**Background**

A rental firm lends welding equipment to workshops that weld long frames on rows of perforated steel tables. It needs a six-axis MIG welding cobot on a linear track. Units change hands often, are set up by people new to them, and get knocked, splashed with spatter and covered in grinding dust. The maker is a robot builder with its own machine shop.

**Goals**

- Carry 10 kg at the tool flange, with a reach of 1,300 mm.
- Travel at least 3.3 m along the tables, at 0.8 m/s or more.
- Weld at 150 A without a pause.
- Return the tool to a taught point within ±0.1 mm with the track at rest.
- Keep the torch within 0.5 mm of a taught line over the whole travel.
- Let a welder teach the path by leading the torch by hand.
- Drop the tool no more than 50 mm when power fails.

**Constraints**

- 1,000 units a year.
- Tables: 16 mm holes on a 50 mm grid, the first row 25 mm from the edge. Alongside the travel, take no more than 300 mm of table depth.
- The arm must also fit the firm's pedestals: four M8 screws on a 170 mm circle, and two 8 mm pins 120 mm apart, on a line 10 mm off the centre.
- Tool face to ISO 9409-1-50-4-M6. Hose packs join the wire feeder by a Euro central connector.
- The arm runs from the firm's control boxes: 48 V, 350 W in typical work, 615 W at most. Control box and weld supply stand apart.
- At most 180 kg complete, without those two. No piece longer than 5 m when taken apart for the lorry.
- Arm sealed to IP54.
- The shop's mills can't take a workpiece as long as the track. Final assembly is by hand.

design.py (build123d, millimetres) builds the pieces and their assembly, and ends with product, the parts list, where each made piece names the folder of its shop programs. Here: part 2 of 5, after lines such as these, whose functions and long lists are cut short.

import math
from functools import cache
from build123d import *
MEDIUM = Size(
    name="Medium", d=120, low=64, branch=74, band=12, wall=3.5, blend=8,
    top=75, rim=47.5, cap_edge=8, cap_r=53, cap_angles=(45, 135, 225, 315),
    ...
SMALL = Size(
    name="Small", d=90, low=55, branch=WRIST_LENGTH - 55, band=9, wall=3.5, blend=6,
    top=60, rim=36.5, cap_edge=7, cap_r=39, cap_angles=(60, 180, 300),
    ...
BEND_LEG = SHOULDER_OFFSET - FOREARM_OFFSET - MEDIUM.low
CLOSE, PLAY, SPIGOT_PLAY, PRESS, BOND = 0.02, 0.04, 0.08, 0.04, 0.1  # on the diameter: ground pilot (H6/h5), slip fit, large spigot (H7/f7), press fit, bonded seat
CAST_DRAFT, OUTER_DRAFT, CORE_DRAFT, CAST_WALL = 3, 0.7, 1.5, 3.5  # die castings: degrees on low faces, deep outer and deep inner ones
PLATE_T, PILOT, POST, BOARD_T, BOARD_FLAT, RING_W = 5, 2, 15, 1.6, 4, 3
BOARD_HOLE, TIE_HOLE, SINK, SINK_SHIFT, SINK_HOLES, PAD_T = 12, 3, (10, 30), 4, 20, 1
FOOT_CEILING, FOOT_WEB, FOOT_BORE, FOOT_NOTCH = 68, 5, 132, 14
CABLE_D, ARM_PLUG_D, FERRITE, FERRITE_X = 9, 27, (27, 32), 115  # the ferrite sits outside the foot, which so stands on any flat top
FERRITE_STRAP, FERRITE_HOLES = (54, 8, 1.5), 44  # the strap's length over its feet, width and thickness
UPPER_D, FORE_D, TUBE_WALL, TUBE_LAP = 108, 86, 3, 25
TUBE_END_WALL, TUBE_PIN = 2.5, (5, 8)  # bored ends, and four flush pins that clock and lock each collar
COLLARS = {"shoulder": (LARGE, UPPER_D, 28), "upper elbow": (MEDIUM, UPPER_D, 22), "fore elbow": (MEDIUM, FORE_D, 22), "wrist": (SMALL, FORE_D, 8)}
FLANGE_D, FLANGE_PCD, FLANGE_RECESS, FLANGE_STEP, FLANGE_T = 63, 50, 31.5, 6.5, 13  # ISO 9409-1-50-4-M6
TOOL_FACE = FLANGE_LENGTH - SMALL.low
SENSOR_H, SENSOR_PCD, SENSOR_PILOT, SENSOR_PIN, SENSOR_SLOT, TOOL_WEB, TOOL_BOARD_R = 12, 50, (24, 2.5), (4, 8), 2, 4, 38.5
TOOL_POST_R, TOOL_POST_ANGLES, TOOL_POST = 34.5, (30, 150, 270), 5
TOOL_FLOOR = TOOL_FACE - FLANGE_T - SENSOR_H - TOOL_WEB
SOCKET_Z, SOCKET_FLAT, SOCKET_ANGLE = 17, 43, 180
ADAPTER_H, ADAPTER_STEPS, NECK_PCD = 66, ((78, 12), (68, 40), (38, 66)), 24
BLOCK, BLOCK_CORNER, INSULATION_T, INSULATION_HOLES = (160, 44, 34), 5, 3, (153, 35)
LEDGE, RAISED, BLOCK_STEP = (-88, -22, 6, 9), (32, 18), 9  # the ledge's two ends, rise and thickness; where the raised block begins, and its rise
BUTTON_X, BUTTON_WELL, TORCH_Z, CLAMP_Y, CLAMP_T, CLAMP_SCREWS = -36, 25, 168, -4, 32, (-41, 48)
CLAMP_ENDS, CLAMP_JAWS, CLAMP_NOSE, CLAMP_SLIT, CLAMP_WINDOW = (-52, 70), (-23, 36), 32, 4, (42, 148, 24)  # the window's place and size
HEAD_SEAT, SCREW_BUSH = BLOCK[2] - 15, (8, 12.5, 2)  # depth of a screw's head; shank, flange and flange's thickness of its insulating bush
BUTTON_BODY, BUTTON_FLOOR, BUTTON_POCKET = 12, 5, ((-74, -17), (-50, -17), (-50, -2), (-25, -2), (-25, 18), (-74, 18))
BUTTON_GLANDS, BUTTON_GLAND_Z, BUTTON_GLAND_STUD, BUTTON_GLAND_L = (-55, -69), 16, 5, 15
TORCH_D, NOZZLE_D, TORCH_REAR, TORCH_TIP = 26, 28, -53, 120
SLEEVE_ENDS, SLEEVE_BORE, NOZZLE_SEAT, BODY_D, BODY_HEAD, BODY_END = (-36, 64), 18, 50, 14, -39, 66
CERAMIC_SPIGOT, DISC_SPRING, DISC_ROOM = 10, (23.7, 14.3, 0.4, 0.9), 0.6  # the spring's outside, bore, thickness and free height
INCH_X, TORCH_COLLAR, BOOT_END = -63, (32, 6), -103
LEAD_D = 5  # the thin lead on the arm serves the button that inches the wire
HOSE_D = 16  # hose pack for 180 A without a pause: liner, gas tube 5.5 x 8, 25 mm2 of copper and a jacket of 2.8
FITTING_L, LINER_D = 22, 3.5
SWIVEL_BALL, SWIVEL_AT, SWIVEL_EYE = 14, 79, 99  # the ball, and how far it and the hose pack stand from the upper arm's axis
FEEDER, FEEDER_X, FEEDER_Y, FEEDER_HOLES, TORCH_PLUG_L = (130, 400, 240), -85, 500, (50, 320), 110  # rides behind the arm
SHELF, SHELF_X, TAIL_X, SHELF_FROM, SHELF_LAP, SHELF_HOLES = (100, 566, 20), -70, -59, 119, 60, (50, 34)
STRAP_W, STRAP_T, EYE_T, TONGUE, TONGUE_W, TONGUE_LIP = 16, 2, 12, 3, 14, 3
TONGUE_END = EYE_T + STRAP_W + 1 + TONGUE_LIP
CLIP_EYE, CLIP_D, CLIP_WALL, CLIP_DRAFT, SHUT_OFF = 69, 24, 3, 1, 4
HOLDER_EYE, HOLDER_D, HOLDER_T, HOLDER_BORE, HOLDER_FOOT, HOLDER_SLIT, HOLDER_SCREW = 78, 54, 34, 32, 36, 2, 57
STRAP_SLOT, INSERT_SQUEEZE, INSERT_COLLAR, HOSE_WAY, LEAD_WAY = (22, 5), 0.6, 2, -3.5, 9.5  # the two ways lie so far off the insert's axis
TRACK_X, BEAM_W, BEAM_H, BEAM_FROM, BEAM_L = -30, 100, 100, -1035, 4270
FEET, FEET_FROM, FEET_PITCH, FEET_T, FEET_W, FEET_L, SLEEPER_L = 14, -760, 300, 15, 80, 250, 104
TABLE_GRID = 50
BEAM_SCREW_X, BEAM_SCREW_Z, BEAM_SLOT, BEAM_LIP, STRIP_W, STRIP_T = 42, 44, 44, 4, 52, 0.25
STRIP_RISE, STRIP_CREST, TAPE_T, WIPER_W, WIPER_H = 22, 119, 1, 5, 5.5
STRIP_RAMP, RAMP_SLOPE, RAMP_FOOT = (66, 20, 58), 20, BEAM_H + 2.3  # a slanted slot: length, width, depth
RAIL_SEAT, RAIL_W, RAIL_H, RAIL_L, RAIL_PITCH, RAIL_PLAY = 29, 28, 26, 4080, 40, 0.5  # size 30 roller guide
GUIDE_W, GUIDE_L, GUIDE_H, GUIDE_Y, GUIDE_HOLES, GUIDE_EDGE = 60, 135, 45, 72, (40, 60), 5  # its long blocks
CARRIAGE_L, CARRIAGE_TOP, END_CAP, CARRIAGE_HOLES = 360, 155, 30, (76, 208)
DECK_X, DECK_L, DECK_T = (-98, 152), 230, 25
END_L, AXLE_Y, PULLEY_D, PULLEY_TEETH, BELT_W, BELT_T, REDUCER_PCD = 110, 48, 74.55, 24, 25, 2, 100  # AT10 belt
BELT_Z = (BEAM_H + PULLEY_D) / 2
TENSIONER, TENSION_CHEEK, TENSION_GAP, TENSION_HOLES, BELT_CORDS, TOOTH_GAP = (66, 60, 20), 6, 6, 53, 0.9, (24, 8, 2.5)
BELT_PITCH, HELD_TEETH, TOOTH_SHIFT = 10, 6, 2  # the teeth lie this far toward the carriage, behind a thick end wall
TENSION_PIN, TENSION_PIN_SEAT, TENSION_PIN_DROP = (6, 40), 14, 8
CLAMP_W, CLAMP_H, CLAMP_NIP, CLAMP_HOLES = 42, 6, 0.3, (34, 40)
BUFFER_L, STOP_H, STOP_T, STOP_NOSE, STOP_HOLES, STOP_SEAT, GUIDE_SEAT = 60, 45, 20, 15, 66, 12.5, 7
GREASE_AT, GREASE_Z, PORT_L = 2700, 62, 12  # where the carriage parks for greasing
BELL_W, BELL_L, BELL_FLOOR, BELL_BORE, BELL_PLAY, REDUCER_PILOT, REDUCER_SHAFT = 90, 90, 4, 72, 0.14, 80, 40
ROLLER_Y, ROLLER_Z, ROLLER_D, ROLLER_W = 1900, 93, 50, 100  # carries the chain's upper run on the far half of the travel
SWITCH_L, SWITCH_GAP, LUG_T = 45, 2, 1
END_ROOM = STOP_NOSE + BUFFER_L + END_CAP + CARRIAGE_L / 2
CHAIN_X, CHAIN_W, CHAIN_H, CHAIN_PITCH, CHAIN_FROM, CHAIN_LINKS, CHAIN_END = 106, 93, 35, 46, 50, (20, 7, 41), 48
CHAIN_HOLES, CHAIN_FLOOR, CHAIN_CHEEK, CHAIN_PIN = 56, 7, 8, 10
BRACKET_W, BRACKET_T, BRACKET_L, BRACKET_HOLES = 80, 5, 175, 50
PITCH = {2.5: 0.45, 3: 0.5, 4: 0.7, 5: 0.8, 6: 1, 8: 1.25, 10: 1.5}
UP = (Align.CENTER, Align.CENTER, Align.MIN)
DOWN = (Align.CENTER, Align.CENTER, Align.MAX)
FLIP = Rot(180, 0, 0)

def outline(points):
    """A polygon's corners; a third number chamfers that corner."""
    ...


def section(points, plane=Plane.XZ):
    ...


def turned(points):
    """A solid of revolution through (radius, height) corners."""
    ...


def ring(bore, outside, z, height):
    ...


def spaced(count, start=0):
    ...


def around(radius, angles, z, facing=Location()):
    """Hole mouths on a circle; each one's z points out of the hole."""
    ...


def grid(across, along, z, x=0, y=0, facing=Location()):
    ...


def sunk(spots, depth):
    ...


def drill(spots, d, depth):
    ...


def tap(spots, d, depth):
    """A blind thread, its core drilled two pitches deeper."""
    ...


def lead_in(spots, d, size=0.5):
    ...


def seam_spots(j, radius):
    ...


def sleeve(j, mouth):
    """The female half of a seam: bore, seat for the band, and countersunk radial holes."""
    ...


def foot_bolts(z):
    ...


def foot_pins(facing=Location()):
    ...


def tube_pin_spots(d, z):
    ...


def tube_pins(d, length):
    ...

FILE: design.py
def make_tube(d, length):
    bore, seat, depth = d / 2 - TUBE_WALL, d / 2 - TUBE_END_WALL, TUBE_LAP + 1
    with BuildPart() as part:
        revolve(section([(seat, 0, 0.4), (d / 2, 0), (d / 2, length), (seat, length, 0.4), (seat, length - depth), (bore, length - depth), (bore, depth), (seat, depth)]), Axis.Z)
        drill(tube_pins(d, length), TUBE_PIN[0], TUBE_WALL + 1)
    return part.part


def make_collar(which):
    """A tube's flared end."""  # bonded and pinned into the tube instead of formed from it
    j, d, flare = COLLARS[which]
    rim, plug = (j.spigot - SPIGOT_PLAY) / 2, d / 2 - TUBE_END_WALL - BOND
    wide, narrow = rim - j.screw - 4, min(plug - 3.5, rim - j.screw - 4)
    inside = [(narrow, flare * 2 / 3), (wide, 2)] if wide > narrow else []
    cone = [(j.r, flare / 5 + 1), (d / 2, flare * 5 / 6)]
    with BuildPart() as part:
        with BuildSketch(Plane.XZ) as side:
            Polygon(*outline([(wide, -j.band, 1), (rim, -j.band, 0.8), (rim, 0.2), (j.r, 0.2), *cone, (d / 2, flare), (plug, flare),
                              (plug, flare + TUBE_LAP, 1), (narrow, flare + TUBE_LAP, 1), *inside]), align=None)
            fillet([side.vertices().sort_by_distance((*corner, 0))[0] for corner in cone], flare / 4)
        revolve(axis=Axis.Z)
        drill(seam_spots(j, rim), j.screw, rim - wide + 0.5)
        drill(tube_pin_spots(2 * plug, flare + TUBE_LAP / 2), TUBE_PIN[0], plug - narrow + 1)
    return part.part


BEND_MOUTHS = (Pos(0, 0, BEND_LEG), Pos(BEND_LEG, 0, 0) * Rot(0, 90, 0))


def bend_body(radius, leg):
    """Two legs, along z and x, that meet in a rounded mitre."""
    mitre = Plane((0, 0, 0), z_dir=(-1, 0, 1))
    with BuildPart() as part:
        with Locations((0, 0, leg / 2)):
            Cylinder(radius, leg, rotation=(0, 0, 90))
        split(bisect_by=mitre)
        mirror(about=mitre)
        with BuildSketch():
            Circle(radius)
            split(bisect_by=Plane.YZ, keep=Keep.BOTTOM)
        revolve(axis=Axis((0, 0, 0), (0, -1, 0)), revolution_arc=90)
    return part.part


def make_elbow_bend():
    j = MEDIUM
    with BuildPart() as part:
        add(bend_body(j.r, BEND_LEG))
        add(bend_body(j.spigot / 2 - 2, BEND_LEG + 1), mode=Mode.SUBTRACT)
        add(bend_body(j.r - 5, BEND_LEG - j.band - 4), mode=Mode.SUBTRACT)
        for mouth in BEND_MOUTHS:
            sleeve(j, mouth)
    return part.part


# ================================================================ tool end: z runs from the last seam toward the torch
TOOL_MOUTH = FLIP
SOCKET = around(SOCKET_FLAT, [SOCKET_ANGLE], SOCKET_Z, Rot(0, 90, 0))[0]
TOOL_POSTS = around(TOOL_POST_R, TOOL_POST_ANGLES, TOOL_FLOOR, FLIP)


def sensor_spots(z, start):
    return around(SENSOR_PCD / 2, spaced(4, start), z, FLIP)


def sensor_pins(z, facing=FLIP):
    return around(SENSOR_PCD / 2, (0, 180), z, facing)


def pin_slots(z):
    """The sensor's spigots centre it; its dowels only clock it, in radial slots."""
    with BuildSketch(Plane.XY.offset(z)) as plan:
        with Locations(*sensor_pins(0, Location())):
            SlotCenterToCenter(SENSOR_SLOT, SENSOR_PIN[0] + CLOSE)
    return plan.sketch


def flange_spots(z):
    return around(FLANGE_PCD / 2, spaced(4, 45), z)


def make_tool_housing():
    j, front, bore, room = SMALL, TOOL_FACE - FLANGE_STEP, FLANGE_D / 2 + 0.3, SMALL.spigot / 2 - 1.5
    with BuildPart() as part:
        revolve(section([(room, 0), (j.r, 0), (j.r, front, 2), (bore, front, 0.4), (bore, TOOL_FLOOR + TOOL_WEB),
                         (SENSOR_PILOT[0] / 2, TOOL_FLOOR + TOOL_WEB, 0.3), (SENSOR_PILOT[0] / 2, TOOL_FLOOR), (room, TOOL_FLOOR)]), Axis.Z)
        sleeve(j, TOOL_MOUTH)
        with Locations(SOCKET):
            Box(14, 40, 4, align=UP, mode=Mode.SUBTRACT)
        drill([SOCKET], 8, 6)
        drill(sensor_spots(TOOL_FLOOR, 60), 4.5, TOOL_WEB)
        extrude(pin_slots(TOOL_FLOOR), TOOL_WEB, mode=Mode.SUBTRACT)
        tap(TOOL_POSTS, 3, 6)
    return part.part


def make_force_sensor():
    """A spigot and two dowels on each face centre and clock the flange, and carry the wrist's torque."""
    pilot, high = (SENSOR_PILOT[0] - PLAY) / 2, SENSOR_PILOT[1] - 0.3
    with BuildPart() as part:
        revolve(section([(0, 0), (9, 0), (9, -high), (pilot, -high, 0.3), (pilot, 0), (30.5, 0, 0.5), (30.5, 7.5), (29.5, 7.5), (29.5, 8.5), (30.5, 8.5), (30.5, SENSOR_H, 0.5),
                         (pilot, SENSOR_H), (pilot, SENSOR_H + high, 0.3), (0, SENSOR_H + high)]), Axis.Z)
        drill(sensor_pins(0) + sensor_pins(SENSOR_H, Location()), SENSOR_PIN[0], SENSOR_PIN[1] / 2)
        drill(sensor_spots(0, 60), 4, 7.5)
        drill(sensor_spots(0, 20), 4.5, SENSOR_H)
        drill(sensor_spots(0, 20), 7.5, 6)
    return part.part


def make_tool_flange():
    r, (pilot, deep) = FLANGE_D / 2, SENSOR_PILOT  # ISO 9409-1-50-4-M6, its face at z = 0
    with BuildPart() as part:
        revolve(section([(0, deep - FLANGE_T), (pilot / 2, deep - FLANGE_T), (pilot / 2, -FLANGE_T, 0.3), (r, -FLANGE_T, 0.4), (r, -11.2), (r - 0.9, -11.2),
                         (r - 0.9, -9.2), (r, -9.2), (r, 0, 0.5), (FLANGE_RECESS / 2, 0, 0.5), (FLANGE_RECESS / 2, -6.2), (0, -6.2)]), Axis.Z)
        tap(flange_spots(0), 6, 8.5)
        drill(around(FLANGE_PCD / 2, [270], 0), 6, 6.2)
        drill(around(FLANGE_PCD / 2, [270], 0), 5.8, 7.2)
        lead_in(flange_spots(0) + around(FLANGE_PCD / 2, [270], 0), 6)
        tap(sensor_spots(-FLANGE_T, 20), 4, 7.5)
        extrude(pin_slots(-FLANGE_T), SENSOR_PIN[1] / 2 + 0.5, mode=Mode.SUBTRACT)
    return part.part


def make_o_ring(bore, cord):
    with BuildPart() as part:
        Torus((bore + cord) / 2, cord / 2)
    return part.part


def make_tool_board():
    with BuildPart() as part:
        Cylinder(TOOL_BOARD_R, BOARD_T, align=UP)
        drill([Pos(0, 0, BOARD_T)], BOARD_HOLE, BOARD_T)
        drill([FLIP * s for s in around(TOOL_POST_R, TOOL_POST_ANGLES, 0)], 3.2, BOARD_T)
    return part.part


def make_tool_socket():
    return turned([(0, -6), (4, -6), (4, 0), (5.5, 0), (5.5, 2), (4, 2), (4, 8), (0, 8)])


def make_tool_plug():
    with BuildPart() as part:
        revolve(section([(4, 2.5), (5.5, 2.5), (5.5, 10), (4.5, 10), (4.5, 21, 1), (0, 21), (0, 8), (4, 8)]), Axis.Z)
        with Locations(Pos(0, 0, 16) * Rot(-90, 0, 0)):
            Cone(4, 3, 18, align=UP)
    return part.part


# ================================================================ torch: z runs from the tool face outward
BLOCK_END = ADAPTER_H + BLOCK[2]
CLAMP_FOOT = BLOCK_END + INSULATION_T
NECK_SPOTS = around(NECK_PCD / 2, spaced(3, 90), ADAPTER_H)
CLAMP_SPOTS = [Pos(x, y, ADAPTER_H) * FLIP for x, y in zip(CLAMP_SCREWS, (-12, CLAMP_Y))]
PINCH_SPOTS = grid(0, CLAMP_T / 2, TORCH_Z + 22, x=CLAMP_JAWS[0], y=CLAMP_Y, facing=Rot(0, -90, 0))
BUTTON_SPOT, INCH_SPOT = Pos(BUTTON_X, 8, ADAPTER_H) * FLIP, Pos(INCH_X, -6, ADAPTER_H) * FLIP
BUTTON_GLAND_SPOTS = [Pos(x, -BLOCK[1] / 2, ADAPTER_H + BUTTON_GLAND_Z) * Rot(90, 0, 0) for x in BUTTON_GLANDS]
INSULATION_SPOTS = grid(*INSULATION_HOLES, BLOCK_END)


def make_torch_adapter():
    (d1, h1), (d2, h2), (d3, h3) = ADAPTER_STEPS
    pilot = (FLANGE_RECESS - PLAY) / 2
    with BuildPart() as part:
        revolve(section([(0, -4), (pilot, -4, 0.5), (pilot, 0), (d1 / 2, 0, 1), (d1 / 2, h1, 1), (d2 / 2, h1), (d2 / 2, h2, 1), (d3 / 2, h2), (d3 / 2, h3, 0.5), (0, h3)]), Axis.Z)
        drill(flange_spots(h2), 6.6, h2)
        drill(flange_spots(h2), 11, h2 - 13)
        drill(around(FLANGE_PCD / 2, [270], 0, FLIP), 6.1, 7)
        tap(NECK_SPOTS, 6, 17)
    return part.part


def button_pocket():
    """Holds the buttons' backs and their solder joints."""
    with BuildSketch() as plan:
        Polygon(*BUTTON_POCKET, align=None)
        fillet(plan.vertices(), 4.2)
    return plan.sketch


def block_plan(reach=-BLOCK[0] / 2):
    with BuildSketch() as plan:
        with Locations((reach, 0)):
            RectangleRounded(BLOCK[0] / 2 - reach, BLOCK[1], BLOCK_CORNER, align=(Align.MIN, Align.CENTER))
    return plan.sketch


def make_cross_block():
    """Stepped: a ledge with the buttons' wells on one side of the adapter, a raised block by which the torch is led on the other."""
    (tip, root, rise, thick), (start, high), (shank, flange, collar), end = LEDGE, RAISED, SCREW_BUSH, BLOCK[0] / 2
    side = [(tip, -rise), (root, -rise), (root, 0), (start, 0), (start, -high), (end - BLOCK_STEP, -high), (end - BLOCK_STEP, BLOCK_STEP - high), (end, BLOCK_STEP - high),
            (end, thick - rise), (tip, thick - rise)]
    with BuildPart() as part:
        extrude(Pos(0, 0, ADAPTER_H) * section(side), BLOCK[1], both=True)
        extrude(block_plan(tip), BLOCK_END, mode=Mode.INTERSECT)
        extrude(Pos(0, 0, ADAPTER_H) * block_plan(), BLOCK[2])
        extrude(Pos(0, 0, ADAPTER_H + BUTTON_FLOOR) * button_pocket(), BLOCK[2], mode=Mode.SUBTRACT)
        drill(sunk(NECK_SPOTS, -BLOCK[2]), 6.6, BLOCK[2])
        drill(sunk(NECK_SPOTS, -BLOCK[2]), 11, HEAD_SEAT)
        drill(CLAMP_SPOTS, shank + 0.2, BLOCK[2])
        drill(sunk(CLAMP_SPOTS, -high), flange + 0.5, high + HEAD_SEAT + collar)
        drill(sunk([BUTTON_SPOT, INCH_SPOT], -rise), BUTTON_WELL, rise)
        drill([BUTTON_SPOT, INCH_SPOT], 16, BUTTON_FLOOR)
        drill(BUTTON_GLAND_SPOTS, 8, BUTTON_GLAND_STUD + 3)
        tap(INSULATION_SPOTS, 3, 8)
    return part.part


def make_insulating_plate():
    """Keeps the torch's heat, and any weld current that spatter leads to the nozzle, out of the arm. It is also the lid of the buttons' pocket."""
    with BuildPart() as part:
        extrude(Pos(0, 0, BLOCK_END) * block_plan(), INSULATION_T)
        drill(sunk(CLAMP_SPOTS, BLOCK[2]), SCREW_BUSH[0] + 0.2, INSULATION_T)
        drill(sunk(INSULATION_SPOTS, -INSULATION_T), 3.2, INSULATION_T)
    return part.part


def make_screw_bush():
    (shank, flange, thick), end = SCREW_BUSH, HEAD_SEAT + 0.5 - BLOCK[2] - INSULATION_T
    return turned([(3.1, end), (shank / 2, end, 0.3), (shank / 2, -thick), (flange / 2, -thick), (flange / 2, 0), (3.1, 0)])


def make_button_gland(lead):
    with BuildPart() as part:
        revolve(section([(2.75, -BUTTON_GLAND_STUD), (4, -BUTTON_GLAND_STUD, 0.4), (4, 0), (5.3, 0), (5.3, BUTTON_GLAND_L, 1.5), (lead / 2, BUTTON_GLAND_L), (lead / 2, 5), (2.75, 5)]), Axis.Z)
        with BuildSketch(Plane.XY, Plane.XY.offset(7)):
            RegularPolygon(5.5, 6, major_radius=False)
            Circle(4, mode=Mode.SUBTRACT)
        extrude(amount=4)
    return part.part


def clamp_plan():
    (left, right), (jaw, back), nose = CLAMP_ENDS, CLAMP_JAWS, TORCH_Z + CLAMP_NOSE
    with BuildSketch() as plan:
        Polygon((left, CLAMP_FOOT), (right, CLAMP_FOOT), (right, TORCH_Z - 8), (back, nose), (jaw, nose), (jaw, CLAMP_FOOT + 36), (left, CLAMP_FOOT + 16), align=None)
        fillet(plan.vertices().filter_by_position(Axis.Y, CLAMP_FOOT + 1, TORCH_Z), 9)
        fillet(plan.vertices().group_by(Axis.Y)[-1], 4)
        with Locations(CLAMP_WINDOW[:2]):
            Circle(CLAMP_WINDOW[2] / 2, mode=Mode.SUBTRACT)
    return plan.sketch


def make_torch_clamp():
    """Two screws draw its thinner jaw across the slit."""
    with BuildPart() as part:
        with BuildSketch(Plane.XZ.offset(-CLAMP_Y)):
            add(clamp_plan())
            with Locations((0, TORCH_Z)):
                Circle(TORCH_D / 2, mode=Mode.SUBTRACT)
                Rectangle(CLAMP_SLIT, CLAMP_NOSE, align=(Align.CENTER, Align.MIN), mode=Mode.SUBTRACT)
        extrude(amount=CLAMP_T / 2, both=True)
        drill(PINCH_SPOTS, 5.5, -CLAMP_JAWS[0])
        tap(sunk(PINCH_SPOTS, CLAMP_SLIT / 2 - CLAMP_JAWS[0]), 5, 12)
        tap(sunk(CLAMP_SPOTS, CLAMP_FOOT - ADAPTER_H), 6, 14)
    return part.part


def make_torch_body():
    """Carries current, gas and wire from the lead to the diffuser."""
    r = (BODY_D - SPIGOT_PLAY) / 2
    return turned([(5, TORCH_REAR), (10, TORCH_REAR, 0.5), (10, BODY_HEAD), (r, BODY_HEAD), (r, BODY_END, 0.3), (5.2, BODY_END), (5.2, BODY_END - 3),
                   (5, BODY_END - 3), (5, BODY_END - 12), (4.25, BODY_END - 12), (4.25, TORCH_REAR + 12), (5, TORCH_REAR + 12)])


def make_torch_sleeve():
    """The nozzle's metal seat, which leads its heat to the clamp. Its collar rests on the back of the clamp, and so keeps the tool point."""
    r, (collar, thick), face, (rear, front), bore = (TORCH_D - PLAY) / 2, TORCH_COLLAR, CLAMP_Y - CLAMP_T / 2, SLEEVE_ENDS, SLEEVE_BORE / 2
    return turned([(bore, rear, 0.5), (r, rear, 1), (r, face - thick), (collar / 2, face - thick), (collar / 2, face, 0.5), (r, face), (r, NOZZLE_SEAT, 0.2),
                   (12, NOZZLE_SEAT), (12, front, 1), (bore, front, 0.5)])


def make_torch_bush():
    """With the spatter guard, it holds the live body in the middle of the sleeve, 2 mm clear of it."""
    bore, spigot, flange, rear = BODY_D / 2, (SLEEVE_BORE - SPIGOT_PLAY) / 2, TORCH_D / 2 - 0.5, SLEEVE_ENDS[0]
    return turned([(bore, BODY_HEAD + DISC_ROOM, 0.3), (flange, BODY_HEAD + DISC_ROOM), (flange, rear), (spigot, rear), (spigot, rear + CERAMIC_SPIGOT, 0.5), (bore, rear + CERAMIC_SPIGOT)])


def make_spatter_guard():
    """The diffuser's collar bears on it, and its skirt keeps spatter from bridging to the nozzle."""
    bore, spigot, front, rim = BODY_D / 2, (SLEEVE_BORE - SPIGOT_PLAY) / 2, SLEEVE_ENDS[1], DIFFUSER_FLATS[1] - 0.5
    return turned([(bore, front - CERAMIC_SPIGOT, 0.3), (spigot, front - CERAMIC_SPIGOT, 0.5), (spigot, front), (11, front), (11, rim, 0.5), (9.3, rim), (9.3, BODY_END), (bore, BODY_END)])


def make_disc_spring():
    """Keeps both ceramic pieces on their seats with 70 N as the body grows with heat. Drawn 0.2 into the bush that it presses."""
    (outside, bore, thick, _), top = DISC_SPRING, BODY_HEAD + DISC_ROOM + 0.2
    return turned([(bore / 2, BODY_HEAD), (outside / 2, top - thick), (outside / 2, top), (bore / 2, BODY_HEAD + thick)])


def make_torch_boot():
    """Stretched over the sleeve's end and the hose pack's jacket, it covers all live brass between them."""
    grip, mouth, tail = TORCH_D / 2 - 0.25, CLAMP_Y - CLAMP_T / 2 - TORCH_COLLAR[1], TORCH_REAR - FITTING_L
    return turned([(grip, mouth, 0.5), (grip, BODY_HEAD - 1), (10.5, BODY_HEAD - 3), (10.5, TORCH_REAR - 8), (HOSE_D / 2, tail), (HOSE_D / 2, BOOT_END), (HOSE_D / 2 + 1.5, BOOT_END),
                   (TORCH_COLLAR[0] / 2, TORCH_REAR), (TORCH_COLLAR[0] / 2, mouth)])


GAS_SPOTS, LINER_SPOT = around(7, spaced(4), 72, Rot(0, 90, 0)), around(7, [90], 79.5, Rot(0, 90, 0))[0]
DIFFUSER_FLATS = (12, 76)  # across, and where they begin


def make_diffuser():
    """Its collar seats on the body and keeps guard and sleeve on; its narrow bore holds the liner and turns the gas out through the holes."""
    across, start = DIFFUSER_FLATS
    with BuildPart() as part:
        revolve(section([(2.75, 56), (5, 56, 0.9), (5, BODY_END), (9, BODY_END), (9, 68), (7, 68), (7, 86), (5, 96), (3, 96), (3, 86), (2.5, 86), (2.5, 84),
                         (1.8, 84), (1.8, 75), (2.75, 75)]), Axis.Z)
        with Locations(*grid(across + 4, 0, start)):
            Box(4, 14, 20, align=UP, mode=Mode.SUBTRACT)
        drill(GAS_SPOTS, 2, 6)
        drill([LINER_SPOT], 3, 6.5)
    return part.part


def make_contact_tip():
    return turned([(0.5, 88), (3, 88), (3, 96), (4, 96), (4, 110), (2.5, 116), (0.5, 116)])


def make_liner():
    """Leads the filler wire to the tip; the gas flows round it."""  # cut off where it runs on inside the hose pack
    return ring(1.5, LINER_D, TORCH_REAR - FITTING_L, 88 - TORCH_REAR + FITTING_L)


def make_nozzle():
    r = NOZZLE_D / 2
    return turned([(12, 53.5), (12.2, 53.5), (12.2, NOZZLE_SEAT), (r, NOZZLE_SEAT, 0.5), (r, TORCH_TIP - 6), (r - 1.5, TORCH_TIP), (11.25, TORCH_TIP), (11.25, 68), (12, 68)])


def make_lead_fitting():
    with BuildPart() as part:
        revolve(section([(2.75, 10), (5, 10, 0.8), (5, 0), (6.8, 0), (6.8, -FITTING_L, 1), (2.75, -FITTING_L)]), Axis.Z)
        with BuildSketch():
            RegularPolygon(7, 6, major_radius=False)
            Circle(3, mode=Mode.SUBTRACT)
        extrude(amount=-6)
    return part.part


def make_button(height):
    return turned([(0, -BUTTON_BODY), (8, -BUTTON_BODY), (8, 0), (12, 0), (12, height - 3, 1), (9, height - 3), (9, height, 1), (0, height)])


def holder_plan():
    """A hose holder seen along the forearm, whose axis is the origin."""
    with BuildSketch() as plan:
        with Locations((HOLDER_EYE, 0)):
            Circle(HOLDER_D / 2)
            Rectangle(HOLDER_EYE - FORE_D / 4, HOLDER_FOOT, align=(Align.MAX, Align.CENTER))
        fillet([v for v in plan.vertices() if FORE_D / 2 < v.X < HOLDER_EYE], 5.5)
        Circle(FORE_D / 2, mode=Mode.SUBTRACT)
        fillet(plan.vertices().group_by(Axis.X)[0], 1)
        with Locations((HOLDER_EYE, 0)):
            Circle(HOLDER_BORE / 2, mode=Mode.SUBTRACT)
    return plan.sketch


INSERT_SPOT = Pos(HOLDER_SCREW, -HOLDER_FOOT / 2, HOLDER_T / 2) * Rot(90, 0, 0)
STRAP_WAY = Pos(FORE_D / 2 + TONGUE + STRAP_SLOT[1] / 2, 0, HOLDER_T / 2)


def make_hose_holder():
    """A slit collar on a saddle. The strap passes through its foot, and a thumb screw draws it shut on the rubber insert."""
    with BuildPart() as part:
        extrude(holder_plan(), HOLDER_T)
        Box(HOLDER_EYE, HOLDER_SLIT, HOLDER_T, align=(Align.MIN, Align.CENTER, Align.MIN), mode=Mode.SUBTRACT)
        with BuildSketch(Plane(STRAP_WAY * Rot(90, 0, 0))):
            SlotOverall(*STRAP_SLOT, rotation=90)
        extrude(amount=HOLDER_D / 2, both=True, mode=Mode.SUBTRACT)
        drill(sunk([INSERT_SPOT], -6), 11, 6)
        drill([INSERT_SPOT], 5.5, HOLDER_FOOT / 2)
        drill([INSERT_SPOT], 5, HOLDER_D)
    return part.part


def make_hose_insert():
    """Grips the hose pack and the inch button's lead. Drawn as moulded, before the holder squeezes it."""
    r, collar = (HOLDER_BORE + INSERT_SQUEEZE) / 2, INSERT_COLLAR
    with BuildPart() as part:
        revolve(section([(0, -collar), (r + collar, -collar, 0.5), (r + collar, 0), (r, 0), (r, HOLDER_T, 1), (0, HOLDER_T)]), Axis.Z)
        for x, d in ((HOSE_WAY, HOSE_D), (LEAD_WAY, LEAD_D)):
            drill([Pos(x, 0, HOLDER_T)], d, HOLDER_T + collar)
            lead_in([Pos(x, 0, HOLDER_T), Pos(x, 0, -collar) * FLIP], d)
    return part.part


def make_thumb_screw():
    with BuildPart() as part:  # DIN 464 M5x30
        revolve(section([(0, -30), (2.5, -30, 0.6), (2.5, 0), (5, 0), (5, 7.5), (10, 7.5, 0.4), (10, 11.5, 0.4), (0, 11.5)]), Axis.Z)
        with Locations(*around(10.4, spaced(20), 7.5)):  # its knurl as flutes
            Cylinder(0.9, 4, align=UP, mode=Mode.SUBTRACT)
    return part.part


def clip_plan(inset=0):
    """A lead guide's eye, or the way through it, seen along the upper arm, whose axis is the origin."""
    with BuildSketch(Plane.XY.offset(EYE_T)) as plan:
        with Locations((CLIP_EYE / 2, 0)):
            SlotCenterToCenter(CLIP_EYE, CLIP_D - 2 * inset)
        Circle(UPPER_D / 2 + inset, mode=Mode.SUBTRACT)
        fillet(plan.vertices().group_by(Axis.X)[0], 1.5)
    return plan.sketch


def tongue_plan(z, thickness=TONGUE):
    """The tongue's section leans outward for draft, and narrows more, since the mould's halves shut along its sides."""
    lean, taper = ((z - EYE_T) * math.tan(math.radians(angle)) for angle in (CLIP_DRAFT, SHUT_OFF))
    with BuildSketch(Plane((lean, 0, z))) as plan:
        Circle(UPPER_D / 2 + thickness)
        Circle(UPPER_D / 2, mode=Mode.SUBTRACT)
        Rectangle(UPPER_D, TONGUE_W - 2 * taper, align=(Align.MIN, Align.CENTER), mode=Mode.INTERSECT)
    return plan.sketch


def make_lead_guide():
    """The strap lies on its tongue, between the eye and a lip that is cored through the eye."""
    with BuildPart() as part:
        extrude(clip_plan(), -EYE_T, taper=CLIP_DRAFT)
        extrude(clip_plan(CLIP_WALL), -EYE_T, taper=-CLIP_DRAFT, mode=Mode.SUBTRACT)
        loft([tongue_plan(z) for z in (EYE_T, TONGUE_END - TONGUE_LIP)])
        loft([tongue_plan(z, TONGUE + TONGUE_LIP) for z in (TONGUE_END - TONGUE_LIP, TONGUE_END)])
    return part.part


SWIVEL_CENTRE = Pos(SWIVEL_AT, 0, EYE_T / 2) * Rot(0, 90, 0)


def make_swivel_base():
    with BuildPart() as part:
        with BuildSketch():
            with Locations((UPPER_D / 2, 0)):
                RectangleRounded(18, 28, 3)
            Circle(UPPER_D / 2, mode=Mode.SUBTRACT)
        extrude(amount=TONGUE_END)
        add(ring(UPPER_D + 2 * (TONGUE + TONGUE_LIP), 2 * UPPER_D, EYE_T, TONGUE_END), mode=Mode.SUBTRACT)
        add(ring(UPPER_D + 2 * TONGUE, 2 * UPPER_D, EYE_T, STRAP_W + 1), mode=Mode.SUBTRACT)
        with Locations(SWIVEL_CENTRE):
            Sphere(SWIVEL_BALL / 2)
            Cylinder(4, SWIVEL_AT - UPPER_D / 2 - TONGUE, align=DOWN)
    return part.part


def make_swivel_clamp():
    """Closes round the hose pack. On its ball it turns all round and leans 30 degrees each way."""  # its two hinged halves as one solid
    r, half = HOSE_D / 2, 16
    with BuildPart() as part:
        with Locations((SWIVEL_EYE, 0, EYE_T / 2)):
            add(turned([(r, -half, 2.5), (r + 5, -half, 1), (r + 5, half, 1), (r, half, 2.5)]))
        with Locations(SWIVEL_CENTRE):
            add(turned([(0, -3), (10, -3, 2), (10, SWIVEL_EYE - SWIVEL_AT - r - 0.1), (0, SWIVEL_EYE - SWIVEL_AT - r - 0.1)]))
            Sphere(SWIVEL_BALL / 2 + 0.05, mode=Mode.SUBTRACT)
    return part.part


def make_strap(*tongues):
    """Drawn tight round the upper arm and its tongues, each of which stands at an angle and spans some degrees to each side."""
    ramp = math.degrees(math.acos(UPPER_D / (UPPER_D + 2 * TONGUE)))
    at = lambda r, angle: Vector(r, 0).rotate(Axis.Z, angle)
    with BuildPart() as part:
        with BuildSketch():
            for r, mode in ((UPPER_D / 2 + STRAP_T, Mode.ADD), (UPPER_D / 2, Mode.SUBTRACT)):
                with BuildLine():
                    for (a, span), (b, other) in zip(tongues, [*tongues[1:], (360, tongues[0][1])]):
                        ThreePointArc(*(at(r + TONGUE, a + turn) for turn in (-span, 0, span)))
                        Line(at(r + TONGUE, a + span), at(r, a + span + ramp))
                        ThreePointArc(at(r, a + span + ramp), at(r, (a + span + b - other) / 2), at(r, b - other - ramp))
                        Line(at(r, b - other - ramp), at(r + TONGUE, b - other))
                make_face(mode=mode)
        extrude(amount=STRAP_W)
    return part.part

def make_forearm_strap():
    """Drawn tight round the tube and through a hose holder's foot."""
    corner = Vector(FORE_D / 2 + TONGUE, HOLDER_FOOT / 2)
    lands = (corner.normalized() * FORE_D / 2).rotate(Axis.Z, math.degrees(math.acos(FORE_D / 2 / corner.length)))
    with BuildSketch() as inside:
        with BuildLine():
            bridge = Polyline(lands, corner, (corner.X, -corner.Y), (lands.X, -lands.Y))
            ThreePointArc(bridge @ 1, (-FORE_D / 2, 0), bridge @ 0)
        make_face()
    with BuildPart() as part:
        with BuildSketch():
            add(Face(inside.face().outer_wire().offset_2d(STRAP_T)))
            add(inside.sketch, mode=Mode.SUBTRACT)
        extrude(amount=STRAP_W / 2, both=True)
    return part.part


# ================================================================ wire feeder
SHELF_SPOTS = grid(*SHELF_HOLES, 0, x=TAIL_X, y=SHELF_FROM + SHELF_LAP / 2)
FEEDER_SPOTS = grid(*FEEDER_HOLES, 0, facing=FLIP)
FEEDER_OUTLET = Pos(-42, 50 - FEEDER[1] / 2, FEEDER[2])
FEEDER_INLETS = {name: Pos(FEEDER[0] / 2, y, 40) * Rot(0, 90, 0) for name, y in (("weld", -160), ("gas", -110), ("control", -60))}


def make_feeder_shelf():
    with BuildPart() as part:
        with Locations((SHELF_X, SHELF_FROM + SHELF[1] / 2)):
            Box(*SHELF, align=UP)
        drill(sunk(SHELF_SPOTS, -SHELF[2]), 9, SHELF[2])
        drill([Pos(FEEDER_X, FEEDER_Y) * s for s in FEEDER_SPOTS], 6.6, SHELF[2])
    return part.part


def make_feeder():
    """An insulating case: the 200 mm spool at the back, the four-roll drive and gas valve under the torch's socket."""
    width, length, height = FEEDER
    with BuildPart() as part:
        with BuildSketch(Plane.YZ) as side:
            Rectangle(length, height, align=(Align.CENTER, Align.MIN))
            fillet(side.vertices().sort_by_distance((length, height, 0))[0], height / 2 - 10)
            fillet(side.vertices().sort_by_distance((-length, height, 0))[0], 15)
        extrude(amount=width / 2, both=True)
        fillet(part.edges().group_by(Axis.X)[0] + part.edges().group_by(Axis.X)[-1], 6)
        with Locations(Pos(-width / 2, (length - height) / 2, height / 2) * Rot(0, -90, 0)):
            Cone(105, 100, 5, align=UP)
        with Locations(Pos(-width / 2, -length / 3, height / 2)):
            Box(8, 20, 40)
        with Locations(FEEDER_OUTLET):
            Cylinder(16.5, 14, align=UP)
        with Locations(*FEEDER_INLETS.values()):
            Cylinder(12, 4, align=UP)
        drill(FEEDER_SPOTS, 6, 12)
    return part.part


def make_torch_plug():
    """Euro central connector (EN 60974-12), with its bend relief."""
    return turned([(16.5, 2), (22, 2, 1), (22, 22, 1), (17, 22), (17, 55), (12, 65), (HOSE_D / 2 + 1.5, TORCH_PLUG_L), (0, TORCH_PLUG_L), (0, 14), (16.5, 14)])


# ================================================================ track: y runs along it, z from the beam's underside
RAIL_SPOTS = [Pos(0, (BEAM_L - RAIL_L + RAIL_PITCH) / 2 + k * RAIL_PITCH, RAIL_SEAT) for k in range(RAIL_L // RAIL_PITCH)]
FEET_Y = [FEET_FROM + k * FEET_PITCH for k in range(FEET)]
GUIDE_TOP = RAIL_SEAT + GUIDE_H
FORWARD, BACKWARD = Rot(90, 0, 0), Rot(-90, 0, 0)


def both_sides(points):
    return [*points, *[(-p[0], *p[1:]) for p in reversed(points)]]


def beam_plan():
    """A precision extrusion (EN 12020-2) in one length, drawn straight by its feet. The single rail is pushed against the rib on the right."""  # its seat stays as extruded
    w, rib = BEAM_W / 2, RAIL_W / 2
    with BuildSketch() as plan:
        Polygon(*outline(both_sides([(rib + 4, RAIL_SEAT + 4), (rib + 8, RAIL_SEAT), (36, RAIL_SEAT), (36, BEAM_H - BEAM_LIP, 2),
                                     (BEAM_SLOT / 2, BEAM_H - BEAM_LIP, 1), (BEAM_SLOT / 2, BEAM_H), (w, BEAM_H, 1.5),
                                     (w, 40), (w - 3, 40), (w - 3, 43), (w - 8, 43), (w - 8, 29), (w - 3, 29), (w - 3, 32), (w, 32), (w, 0, 1.5)])), align=None)
        with Locations((-RAIL_PLAY / 2, RAIL_SEAT)):
            Rectangle(RAIL_W + RAIL_PLAY, RAIL_H, align=(Align.CENTER, Align.MIN), mode=Mode.SUBTRACT)
        with Locations((0, 12)):  # the belt's way back
            RectangleRounded(32, 10, 2, mode=Mode.SUBTRACT)
        with Locations((-27, 14.5), (27, 14.5)):
            RectangleRounded(14, 20, 2, mode=Mode.SUBTRACT)
        with Locations((-43, 67), (43, 67)):
            RectangleRounded(7, 40, 2, mode=Mode.SUBTRACT)
    return plan.sketch


BEAM_END_SPOTS = [Pos(x, y, BEAM_H / 2 + z) * facing for y, facing in ((0, FORWARD), (BEAM_L, BACKWARD)) for x in (-BEAM_SCREW_X, BEAM_SCREW_X) for z in (-BEAM_SCREW_Z, BEAM_SCREW_Z)]
BEAM_FOOT_SPOTS = [s for y in FEET_Y for s in grid(2 * BEAM_SCREW_X, 0, 0, y=y - BEAM_FROM, facing=FLIP)]
SWITCH_SPOT, EARTH_SPOT = (Pos(BEAM_W / 2, BEAM_L - y, z) * Rot(0, 90, 0) for y, z in ((END_ROOM - GUIDE_Y - GUIDE_L / 2 + 20, 60), (150, 16)))
SWITCH_FACE = SWITCH_SPOT * Pos(0, 0, GUIDE_W / 2 + SWITCH_GAP - BEAM_W / 2)  # sees the steel guide block 20 before the buffer is met
GREASE_SPOTS = [Pos(-BEAM_W / 2, GREASE_AT + y - BEAM_FROM, GREASE_Z) * Rot(0, -90, 0) for y in (-GUIDE_Y, GUIDE_Y)]  # face the guide blocks' nipples
ROLLER_SPOT, ROLLER_STUD = Pos(BEAM_W / 2, ROLLER_Y - BEAM_FROM, ROLLER_Z) * Rot(0, 90, 0), 8


def make_beam():
    with BuildPart() as part:
        extrude(Plane.XZ * beam_plan(), BEAM_L, dir=(0, 1, 0))
        drill(RAIL_SPOTS, 8, 13)
        tap(BEAM_FOOT_SPOTS, 8, 16)
        tap(BEAM_END_SPOTS, 6, 12)
        tap([EARTH_SPOT], 6, 10)
        drill([SWITCH_SPOT, *GREASE_SPOTS], 8, 15)
        drill([ROLLER_SPOT], 8, ROLLER_STUD + 0.5)
        drill([ROLLER_SPOT], 8 - PITCH[8], ROLLER_STUD + 2.5)
    return part.part


TABLE_SPOTS = grid(2 * TABLE_GRID, 0, 0, x=-2.5 * TABLE_GRID, y=TABLE_GRID / 2)  # 16 mm holes on the table's 50 mm grid
HOLD_DOWN_SPOTS = grid(TABLE_GRID, TABLE_GRID, 0)
HANGER_SPOTS = [Pos(BEAM_W / 2, y, -FEET_T / 2) * Rot(0, 90, 0) for y in (-BRACKET_HOLES / 2, BRACKET_HOLES / 2)]


def make_track_foot(length):
    """Four M10 bolts from under the table draw each foot and sleeper down, right under the beam; the long feet take two more from above."""
    with BuildPart() as part:
        with Locations((BEAM_W / 2 - length / 2, 0)):
            Box(length, FEET_W, FEET_T, align=DOWN)
        if length == FEET_L:
            drill(TABLE_SPOTS, 16.5, FEET_T)
        drill(HOLD_DOWN_SPOTS, 10, FEET_T)
        drill(grid(2 * BEAM_SCREW_X, 0, 0), 9, FEET_T)
        drill(grid(2 * BEAM_SCREW_X, 0, -FEET_T, facing=FLIP), 13.5, 8.5)
        tap(HANGER_SPOTS, 6, 13)
    return part.part


def make_rail():
    """Rails are ground up to 4000 long. A longer one is sold as a matched pair with ground ends; this is one of the two."""
    w, holes = RAIL_W / 2, sunk(RAIL_SPOTS[:len(RAIL_SPOTS) // 2], -RAIL_H)
    with BuildPart() as part:
        extrude(section(both_sides([(w, RAIL_SEAT), (w, RAIL_SEAT + 8), (w - 4, RAIL_SEAT + 12), (w - 4, RAIL_SEAT + 16), (w, RAIL_SEAT + 20), (w, RAIL_SEAT + RAIL_H, 2)]),
                        Plane.XZ.offset((RAIL_L - BEAM_L) / 2)), RAIL_L / 2, dir=(0, 1, 0))
        drill(holes, 9, RAIL_H)
        drill(holes, 14, 12)
    return part.part


def make_guide_block():
    w = RAIL_W / 2 + 0.05
    with BuildPart() as part:
        extrude(section(both_sides([(w, RAIL_SEAT + RAIL_H + 0.05), (w, RAIL_SEAT + 19.95), (w - 3.5, RAIL_SEAT + 16.45), (w - 3.5, RAIL_SEAT + 12.5), (w + 1, RAIL_SEAT + 8),
                                    (w + 1, RAIL_SEAT + 6), (GUIDE_W / 2, RAIL_SEAT + 6), (GUIDE_W / 2, GUIDE_TOP, 1)])), GUIDE_L / 2, dir=(0, 1, 0), both=True)
        drill(grid(*GUIDE_HOLES, GUIDE_TOP), 8, 10)
        with Locations(Pos(-GUIDE_W / 2, 0, GREASE_Z) * Rot(0, -90, 0)):  # funnel grease nipple, DIN 3405
            add(turned([(0, -1), (3, -1), (3, 3), (2.2, 3), (0, 1)]))
    return part.part


GUIDE_SPOTS = [s for y in (-GUIDE_Y, GUIDE_Y) for s in grid(*GUIDE_HOLES, GUIDE_TOP + GUIDE_SEAT, y=y)]
TENSION_SPOTS, TENSION_PIN_SPOTS = (grid(TENSION_HOLES, 0, BELT_Z + z, facing=FORWARD) for z in (BELT_CORDS, -TENSION_PIN_DROP))
RAMP_SPOT = Pos(0, 0, RAMP_FOOT) * Rot(90 + RAMP_SLOPE, 0, 0) * Pos(0, STRIP_RAMP[1] / 2)
CAP_SPOTS = [Pos(x, 0, BEAM_H + 12) * FORWARD for x in (-40, 40)]
CAP_PLACES = [Rot(0, 0, a) * Pos(0, -CARRIAGE_L / 2, 0) for a in (0, 180)]
TENSIONERS = [place * Pos(0, -TENSION_GAP - TENSIONER[1] / 2, BELT_Z) for place in CAP_PLACES]


def carriage_plan(stock=0):
    """Its neck rises through the beam's slot. The belt's ends go into the lower tunnel; the cover strip passes through the upper, over a floor 19 thick that carries the arm.
    The top, and the guide blocks' common seat with its edge, are extruded with that stock, and milled."""
    neck, floor, edge = BEAM_SLOT / 2 - 1.5, BEAM_H + STRIP_RISE - TAPE_T, GUIDE_W / 2 - stock
    with BuildSketch() as plan:
        Polygon(*outline(both_sides([(34, GUIDE_TOP - stock), (34, BEAM_H - BEAM_LIP - 1.5, 1.5), (neck, BEAM_H - BEAM_LIP - 1.5), (neck, BEAM_H + 2), (BEAM_W / 2, BEAM_H + 2),
                                     (BEAM_W / 2, CARRIAGE_TOP + stock, 1.5 + stock)])), align=None)
        fillet([v for v in plan.vertices() if abs(abs(v.X) - neck) < 0.01], 3)
        with Locations((edge, GUIDE_TOP)):
            Rectangle(34 - edge, GUIDE_EDGE, align=(Align.MIN, Align.MAX))
        with Locations((0, BELT_Z)):
            RectangleRounded(BELT_W + 4, 7, 2, mode=Mode.SUBTRACT)
        with Locations((0, floor)):
            RectangleRounded(STRIP_W + 4, 24, 4, align=(Align.CENTER, Align.MIN), mode=Mode.SUBTRACT)
    return plan.sketch


def make_carriage():
    length, width, depth = STRIP_RAMP
    way = CARRIAGE_TOP - GUIDE_TOP - GUIDE_SEAT
    with BuildPart() as part:
        extrude(Plane.XZ * carriage_plan(), CARRIAGE_L / 2, both=True)
        with BuildSketch(*[Plane(place * RAMP_SPOT) for place in CAP_PLACES]):  # the strip comes down here
            SlotOverall(length, width)
        extrude(amount=depth, both=True, mode=Mode.SUBTRACT)
        drill(GUIDE_SPOTS, 9, GUIDE_SEAT)
        drill(sunk(GUIDE_SPOTS, -way), 13.5, way)
        tap(grid(*CARRIAGE_HOLES, CARRIAGE_TOP), 8, 18)
        tap([p * s for p in CAP_PLACES for s in CAP_SPOTS], 5, 12)
        tap([p * s for p in CAP_PLACES for s in TENSION_SPOTS], 6, 22)
        for d, seat in ((TENSION_PIN[0], TENSION_PIN_SEAT), (TENSION_PIN[0] - 0.2, TENSION_PIN_SEAT + 1)):
            drill([p * s for p in CAP_PLACES for s in TENSION_PIN_SPOTS], d, seat)
    return part.part


def make_glide_tape():
    with BuildPart() as part:
        with Locations((0, 0, BEAM_H + STRIP_RISE)):
            Box(25, 2 * STRIP_CREST, TAPE_T, align=DOWN)
    return part.part


END_CAP_BROW, END_CAP_NOSE = (84, 16, CARRIAGE_TOP + 16), (BEAM_H + 29, BEAM_H + 34)  # the brow's width, thickness and top; the nose's top at its tip and root
END_CAP_SIDE = [(0, BEAM_H + 2), (0, END_CAP_BROW[2], 1), (-END_CAP_BROW[1], END_CAP_BROW[2], 2), (-END_CAP_BROW[1], END_CAP_NOSE[1]), (-END_CAP, END_CAP_NOSE[0], 1), (-END_CAP, BEAM_H + 2)]
END_CAP_SLOT = (60, 6, BEAM_H + 38)  # length, width, height


def cap_shoulders():
    """The steps down from the brow to the carriage's top."""
    with BuildSketch(Plane.XZ) as front:
        with Locations(*grid(END_CAP_BROW[0] + END_CAP, 0, 0, y=CARRIAGE_TOP + END_CAP / 2)):
            RectangleRounded(END_CAP, END_CAP, 4.5)
    return front.sketch


def make_carriage_cap():
    """A tall brow, and a nose that steps forward to meet the buffer. The slot between them is open to the cover strip's tunnel, which is blown clean through it."""
    length, width, height = END_CAP_SLOT
    with BuildPart() as part:
        extrude(section(END_CAP_SIDE, Plane.YZ), BEAM_W / 2, both=True)
        extrude(cap_shoulders(), END_CAP, mode=Mode.SUBTRACT)
        with BuildSketch(Plane.XZ):
            with Locations((0, height)):
                SlotOverall(length, width)
        extrude(amount=END_CAP, mode=Mode.SUBTRACT)
        with Locations((0, 0, BEAM_H + WIPER_H)):  # way for the cover strip
            Box(STRIP_W + 2, 2 * END_CAP, WIPER_H, align=DOWN, mode=Mode.SUBTRACT)
        drill(sunk(CAP_SPOTS, -END_CAP), 5.5, END_CAP)
        drill(sunk(CAP_SPOTS, -END_CAP), 9.5, 10)
    return part.part


def make_wiper():
    """Lays the cover strip back on the beam, and sweeps it."""
    with BuildPart() as part:
        with Locations((0, WIPER_W / 2 - END_CAP, BEAM_H + WIPER_H)):
            Box(STRIP_W + 2, WIPER_W, WIPER_H - STRIP_T, align=DOWN)
    return part.part


TOOTH_SPOTS = [Pos(0, TOOTH_SHIFT + (k - (HELD_TEETH - 1) / 2) * BELT_PITCH, 0) for k in range(HELD_TEETH)]  # the last gap is open toward the carriage
GRIP_SPOTS = grid(*CLAMP_HOLES, 0, y=TOOTH_SHIFT)  # the belt clamp's screws, in line with the ribs
PULL_SPOTS, SLIDE_SPOTS = (grid(TENSION_HOLES, 0, z, y=side * TENSIONER[1] / 2, facing=facing) for z, side, facing in ((BELT_CORDS, -1, FORWARD), (-TENSION_PIN_DROP, 1, BACKWARD)))
SLIDE_HOLE = (TENSION_PIN[0] + 0.1, TENSION_PIN[1] - TENSION_PIN_SEAT + 1)


def make_tensioner():
    """Takes six teeth of a belt's end, and slides on two pins in the carriage. The two screws that draw it lie in the plane of the belt's cords, and so aren't bent."""
    with BuildPart() as part:
        with Locations((0, 0, TENSION_CHEEK)):
            Box(*TENSIONER, align=DOWN)
        Box(CLAMP_W + 0.5, TENSIONER[1], TENSION_CHEEK, align=UP, mode=Mode.SUBTRACT)
        with BuildSketch():
            with Locations(*TOOTH_SPOTS):
                SlotCenterToCenter(*TOOTH_GAP[:2])
        extrude(amount=-TOOTH_GAP[2], mode=Mode.SUBTRACT)
        drill(GRIP_SPOTS, 4, TENSIONER[2])
        drill(PULL_SPOTS, 6.6, TENSIONER[1])
        drill(SLIDE_SPOTS, *SLIDE_HOLE)
        drill(SLIDE_SPOTS, SLIDE_HOLE[0] - 0.2, SLIDE_HOLE[1] + 1)
    return part.part


def make_belt_clamp():
    with BuildPart() as part:
        Box(CLAMP_W, TENSIONER[1], CLAMP_H, align=UP)
        Box(BELT_W + 1, TENSIONER[1], BELT_T - CLAMP_NIP, align=UP, mode=Mode.SUBTRACT)
        drill(sunk(GRIP_SPOTS, -CLAMP_H), 4.5, CLAMP_H)
    return part.part


FERRITE_BED = (FERRITE[0] - FOOT_NOTCH) / 2
FERRITE_SPOTS = grid(0, FERRITE_HOLES, 0, x=FERRITE_X)


def ferrite_bed():
    with BuildSketch() as plan:
        with Locations((FERRITE_X, 0)):
            RectangleRounded(FERRITE[1] + 2, FERRITE[0] + 7, 5.5)
    return plan.sketch


def make_ferrite_strap():
    """Holds the ferrite down in its bed, between the two catches of its shell."""
    (length, width, thick), inner, axis = FERRITE_STRAP, FERRITE[0] / 2, FOOT_NOTCH / 2
    outer = inner + thick
    with BuildPart() as part:
        with BuildSketch(Plane.YZ) as side:
            with BuildLine():
                for r in (inner, outer):
                    ThreePointArc((-r, axis), (0, axis + r), (r, axis))
                for hand in (-1, 1):
                    Polyline(*[(hand * y, z) for y, z in ((outer, axis), (outer, thick), (length / 2, thick), (length / 2, 0), (inner, 0), (inner, axis))])
            make_face()
            fillet([v for v in side.vertices() if abs(v.Y) < 0.01 and abs(v.X) < outer], 2 * thick)
            fillet([v for v in side.vertices() if abs(v.Y - thick) < 0.01 and abs(v.X) < outer + 1], thick)
        extrude(amount=width / 2, both=True)
        drill(grid(0, FERRITE_HOLES, thick), 3.4, thick)
    return part.part


def make_adapter_plate():
    (left, right), half, tail = DECK_X, DECK_L / 2, (2 * TAIL_X - DECK_X[0], SHELF_FROM + SHELF_LAP)  # a tail carries the feeder's shelf
    with BuildPart() as part:
        with BuildSketch() as plan:
            Polygon((left, -half), (right, -half), (right, half), (tail[0], half), tail, (left, tail[1]), align=None)
            fillet(plan.vertices(), 10)
        extrude(amount=-DECK_T)
        extrude(ferrite_bed(), -FERRITE_BED, mode=Mode.SUBTRACT)
        drill(SHELF_SPOTS, 8, DECK_T)
        drill(foot_bolts(0), 8, DECK_T)
        drill(foot_pins(), 8, DECK_T)
        tap(FERRITE_SPOTS, 3, 8)
        drill(grid(*CARRIAGE_HOLES, 0, x=TRACK_X), 9, DECK_T)
        tap(grid(CHAIN_HOLES, 0, -DECK_T, x=CHAIN_X, y=CHAIN_FROM + CHAIN_END / 2, facing=FLIP), 5, 11)
    return part.part


# An end housing is two like halves. z is the pulley's axis, from the parting face outward; y runs away from the beam.
END_LONG_SPOTS = [Pos(x, END_L - AXLE_Y, BEAM_SCREW_X) * BACKWARD for x in (-BEAM_SCREW_Z, BEAM_SCREW_Z)]
END_FACE_SPOTS = around(REDUCER_PCD / 2, spaced(4, 45), BEAM_W / 2)
END_STOP_SPOTS = [Pos(side * BEAM_H / 2, STOP_T / 2 - AXLE_Y, STOP_HOLES / 2) * Rot(0, side * 90, 0) for side in (-1, 1)]
END_TIE, END_TIE_SEAT, END_PIN = (17, 52), 22, (4, 16)
END_PIN_SPOTS = grid(BEAM_H - 7.5, 0, 0, y=4.5 - AXLE_Y, facing=FLIP)
END_PORTS = [Pos(side * (BELT_Z + BELT_CORDS - BEAM_H / 2), END_L - AXLE_Y, TENSION_HOLES / 2) * BACKWARD for side in (-1, 1)]  # a straight key's way to the tension screws
END_POCKET, END_MOUTH, END_CEILING, END_WALL, AXLE_BEARING = 17, 85.5, 43.5, 5, (30, 55, 13)
END_CHANNEL = (40.5, 38.5)  # the long screws lie in open channels, beyond this x and z
AXLE_SEAT = AXLE_BEARING[1] + CLOSE
END_BOSS = BEAM_W / 2 - END_CHANNEL[1] + CAST_WALL  # the bosses for the gearbox's screws are drilled through
END_CORES = grid(2 * END_CHANNEL[0] - 10, 0, BEAM_W / 2, y=4.5 - AXLE_Y)  # lighten the two heavy corners
END_OPENING = [(24, END_POCKET + AXLE_BEARING[2]), (24.2, 33), (27.5, 34.5), (28.2, BEAM_W / 2)]  # cored, behind the bearing's shoulder


def end_room(z, half, bosses=()):
    """The shell's inside at that height, between the posts for dowels and stop screws, and the bosses of the tie screws."""
    lean = z * math.tan(math.radians(CORE_DRAFT))
    with BuildSketch() as plan:
        with Locations((0, END_L / 2 - AXLE_Y)):
            Rectangle(2 * half, END_L - 2 * (END_WALL + lean))
        with Locations(*grid(BEAM_H, 0, 0, y=-AXLE_Y)):
            Rectangle(BEAM_H - END_MOUTH, 30, mode=Mode.SUBTRACT)
        with Locations(*grid(2 * END_TIE[0], 0, 0, y=END_TIE[1] + 10)):
            SlotCenterToCenter(20, 13.5 + 2 * lean, rotation=90, mode=Mode.SUBTRACT)
        for spot in bosses:
            with Locations((math.copysign(BEAM_H / 2, spot.position.X), spot.position.Y)):
                Rectangle(BEAM_H - 2 * abs(spot.position.X) + 11, 14, mode=Mode.SUBTRACT)
        fillet([v for v in plan.vertices() if abs(v.Y - END_TIE[1]) > 0.01], 1.6)
    return Pos(0, 0, z) * plan.sketch


def end_mouth():
    with BuildPart() as part:
        extrude(section(both_sides([(END_MOUTH / 2 - 0.5, 0), (END_MOUTH / 2 - 1.2, END_POCKET, 2)]), Plane.XZ.offset(AXLE_Y)), 2 * END_WALL, (0, 1, 0))
    return part.part


def end_shell():
    """The faces that stay as cast: a shell with the belt's mouth, a ribbed hub, and pads for the stop block."""
    (side, step), middle, height = END_CHANNEL, END_L / 2 - AXLE_Y, BEAM_W / 2
    lean, hub = math.tan(math.radians(CORE_DRAFT)), AXLE_BEARING[1] / 2 + CAST_WALL
    with BuildPart() as part:
        extrude(section(both_sides([(BEAM_H / 2, 0), (BEAM_H / 2 - height * math.tan(math.radians(OUTER_DRAFT)), height)]), Plane.XZ.offset(AXLE_Y)), END_L, (0, 1, 0))
        with Locations((0, STOP_T / 2 - AXLE_Y)):
            Box(BEAM_H, STOP_T, height, align=UP)
        with BuildSketch(Plane.XY.offset(step)):
            with Locations(*grid(2 * side + 20, 0, 0, y=middle)):
                RectangleRounded(20, END_L - 2 * END_WALL - 4, 2)
        extrude(amount=height - step, taper=-CORE_DRAFT, mode=Mode.SUBTRACT)
        extrude(end_room(0, BEAM_H / 2 - CAST_WALL), step - CAST_WALL, taper=CORE_DRAFT, mode=Mode.SUBTRACT)
        extrude(end_room(step - CAST_WALL, side - CAST_WALL, END_FACE_SPOTS), END_CEILING - step + CAST_WALL, taper=CORE_DRAFT, mode=Mode.SUBTRACT)
        add(end_mouth(), mode=Mode.SUBTRACT)
        with Locations(*END_CORES):
            Cone(1.6, 2.2, 12, align=DOWN, mode=Mode.SUBTRACT)
        revolve(section([(0, END_POCKET), (hub, END_POCKET), (hub + (END_CEILING - END_POCKET) * lean, END_CEILING), (0, END_CEILING)]), Axis.Z)
        extrude(section(both_sides([(1.2, END_POCKET + 2), (1.9, END_CEILING)]), Plane.XZ.offset(AXLE_Y)), END_L, (0, 1, 0))
    return part.part


def end_recess():
    """The pilot for the coupling housing; it runs out into both channels."""
    with BuildSketch() as plan:
        Circle(REDUCER_PILOT / 2)
        Rectangle(BEAM_H, 28)
    return plan.sketch
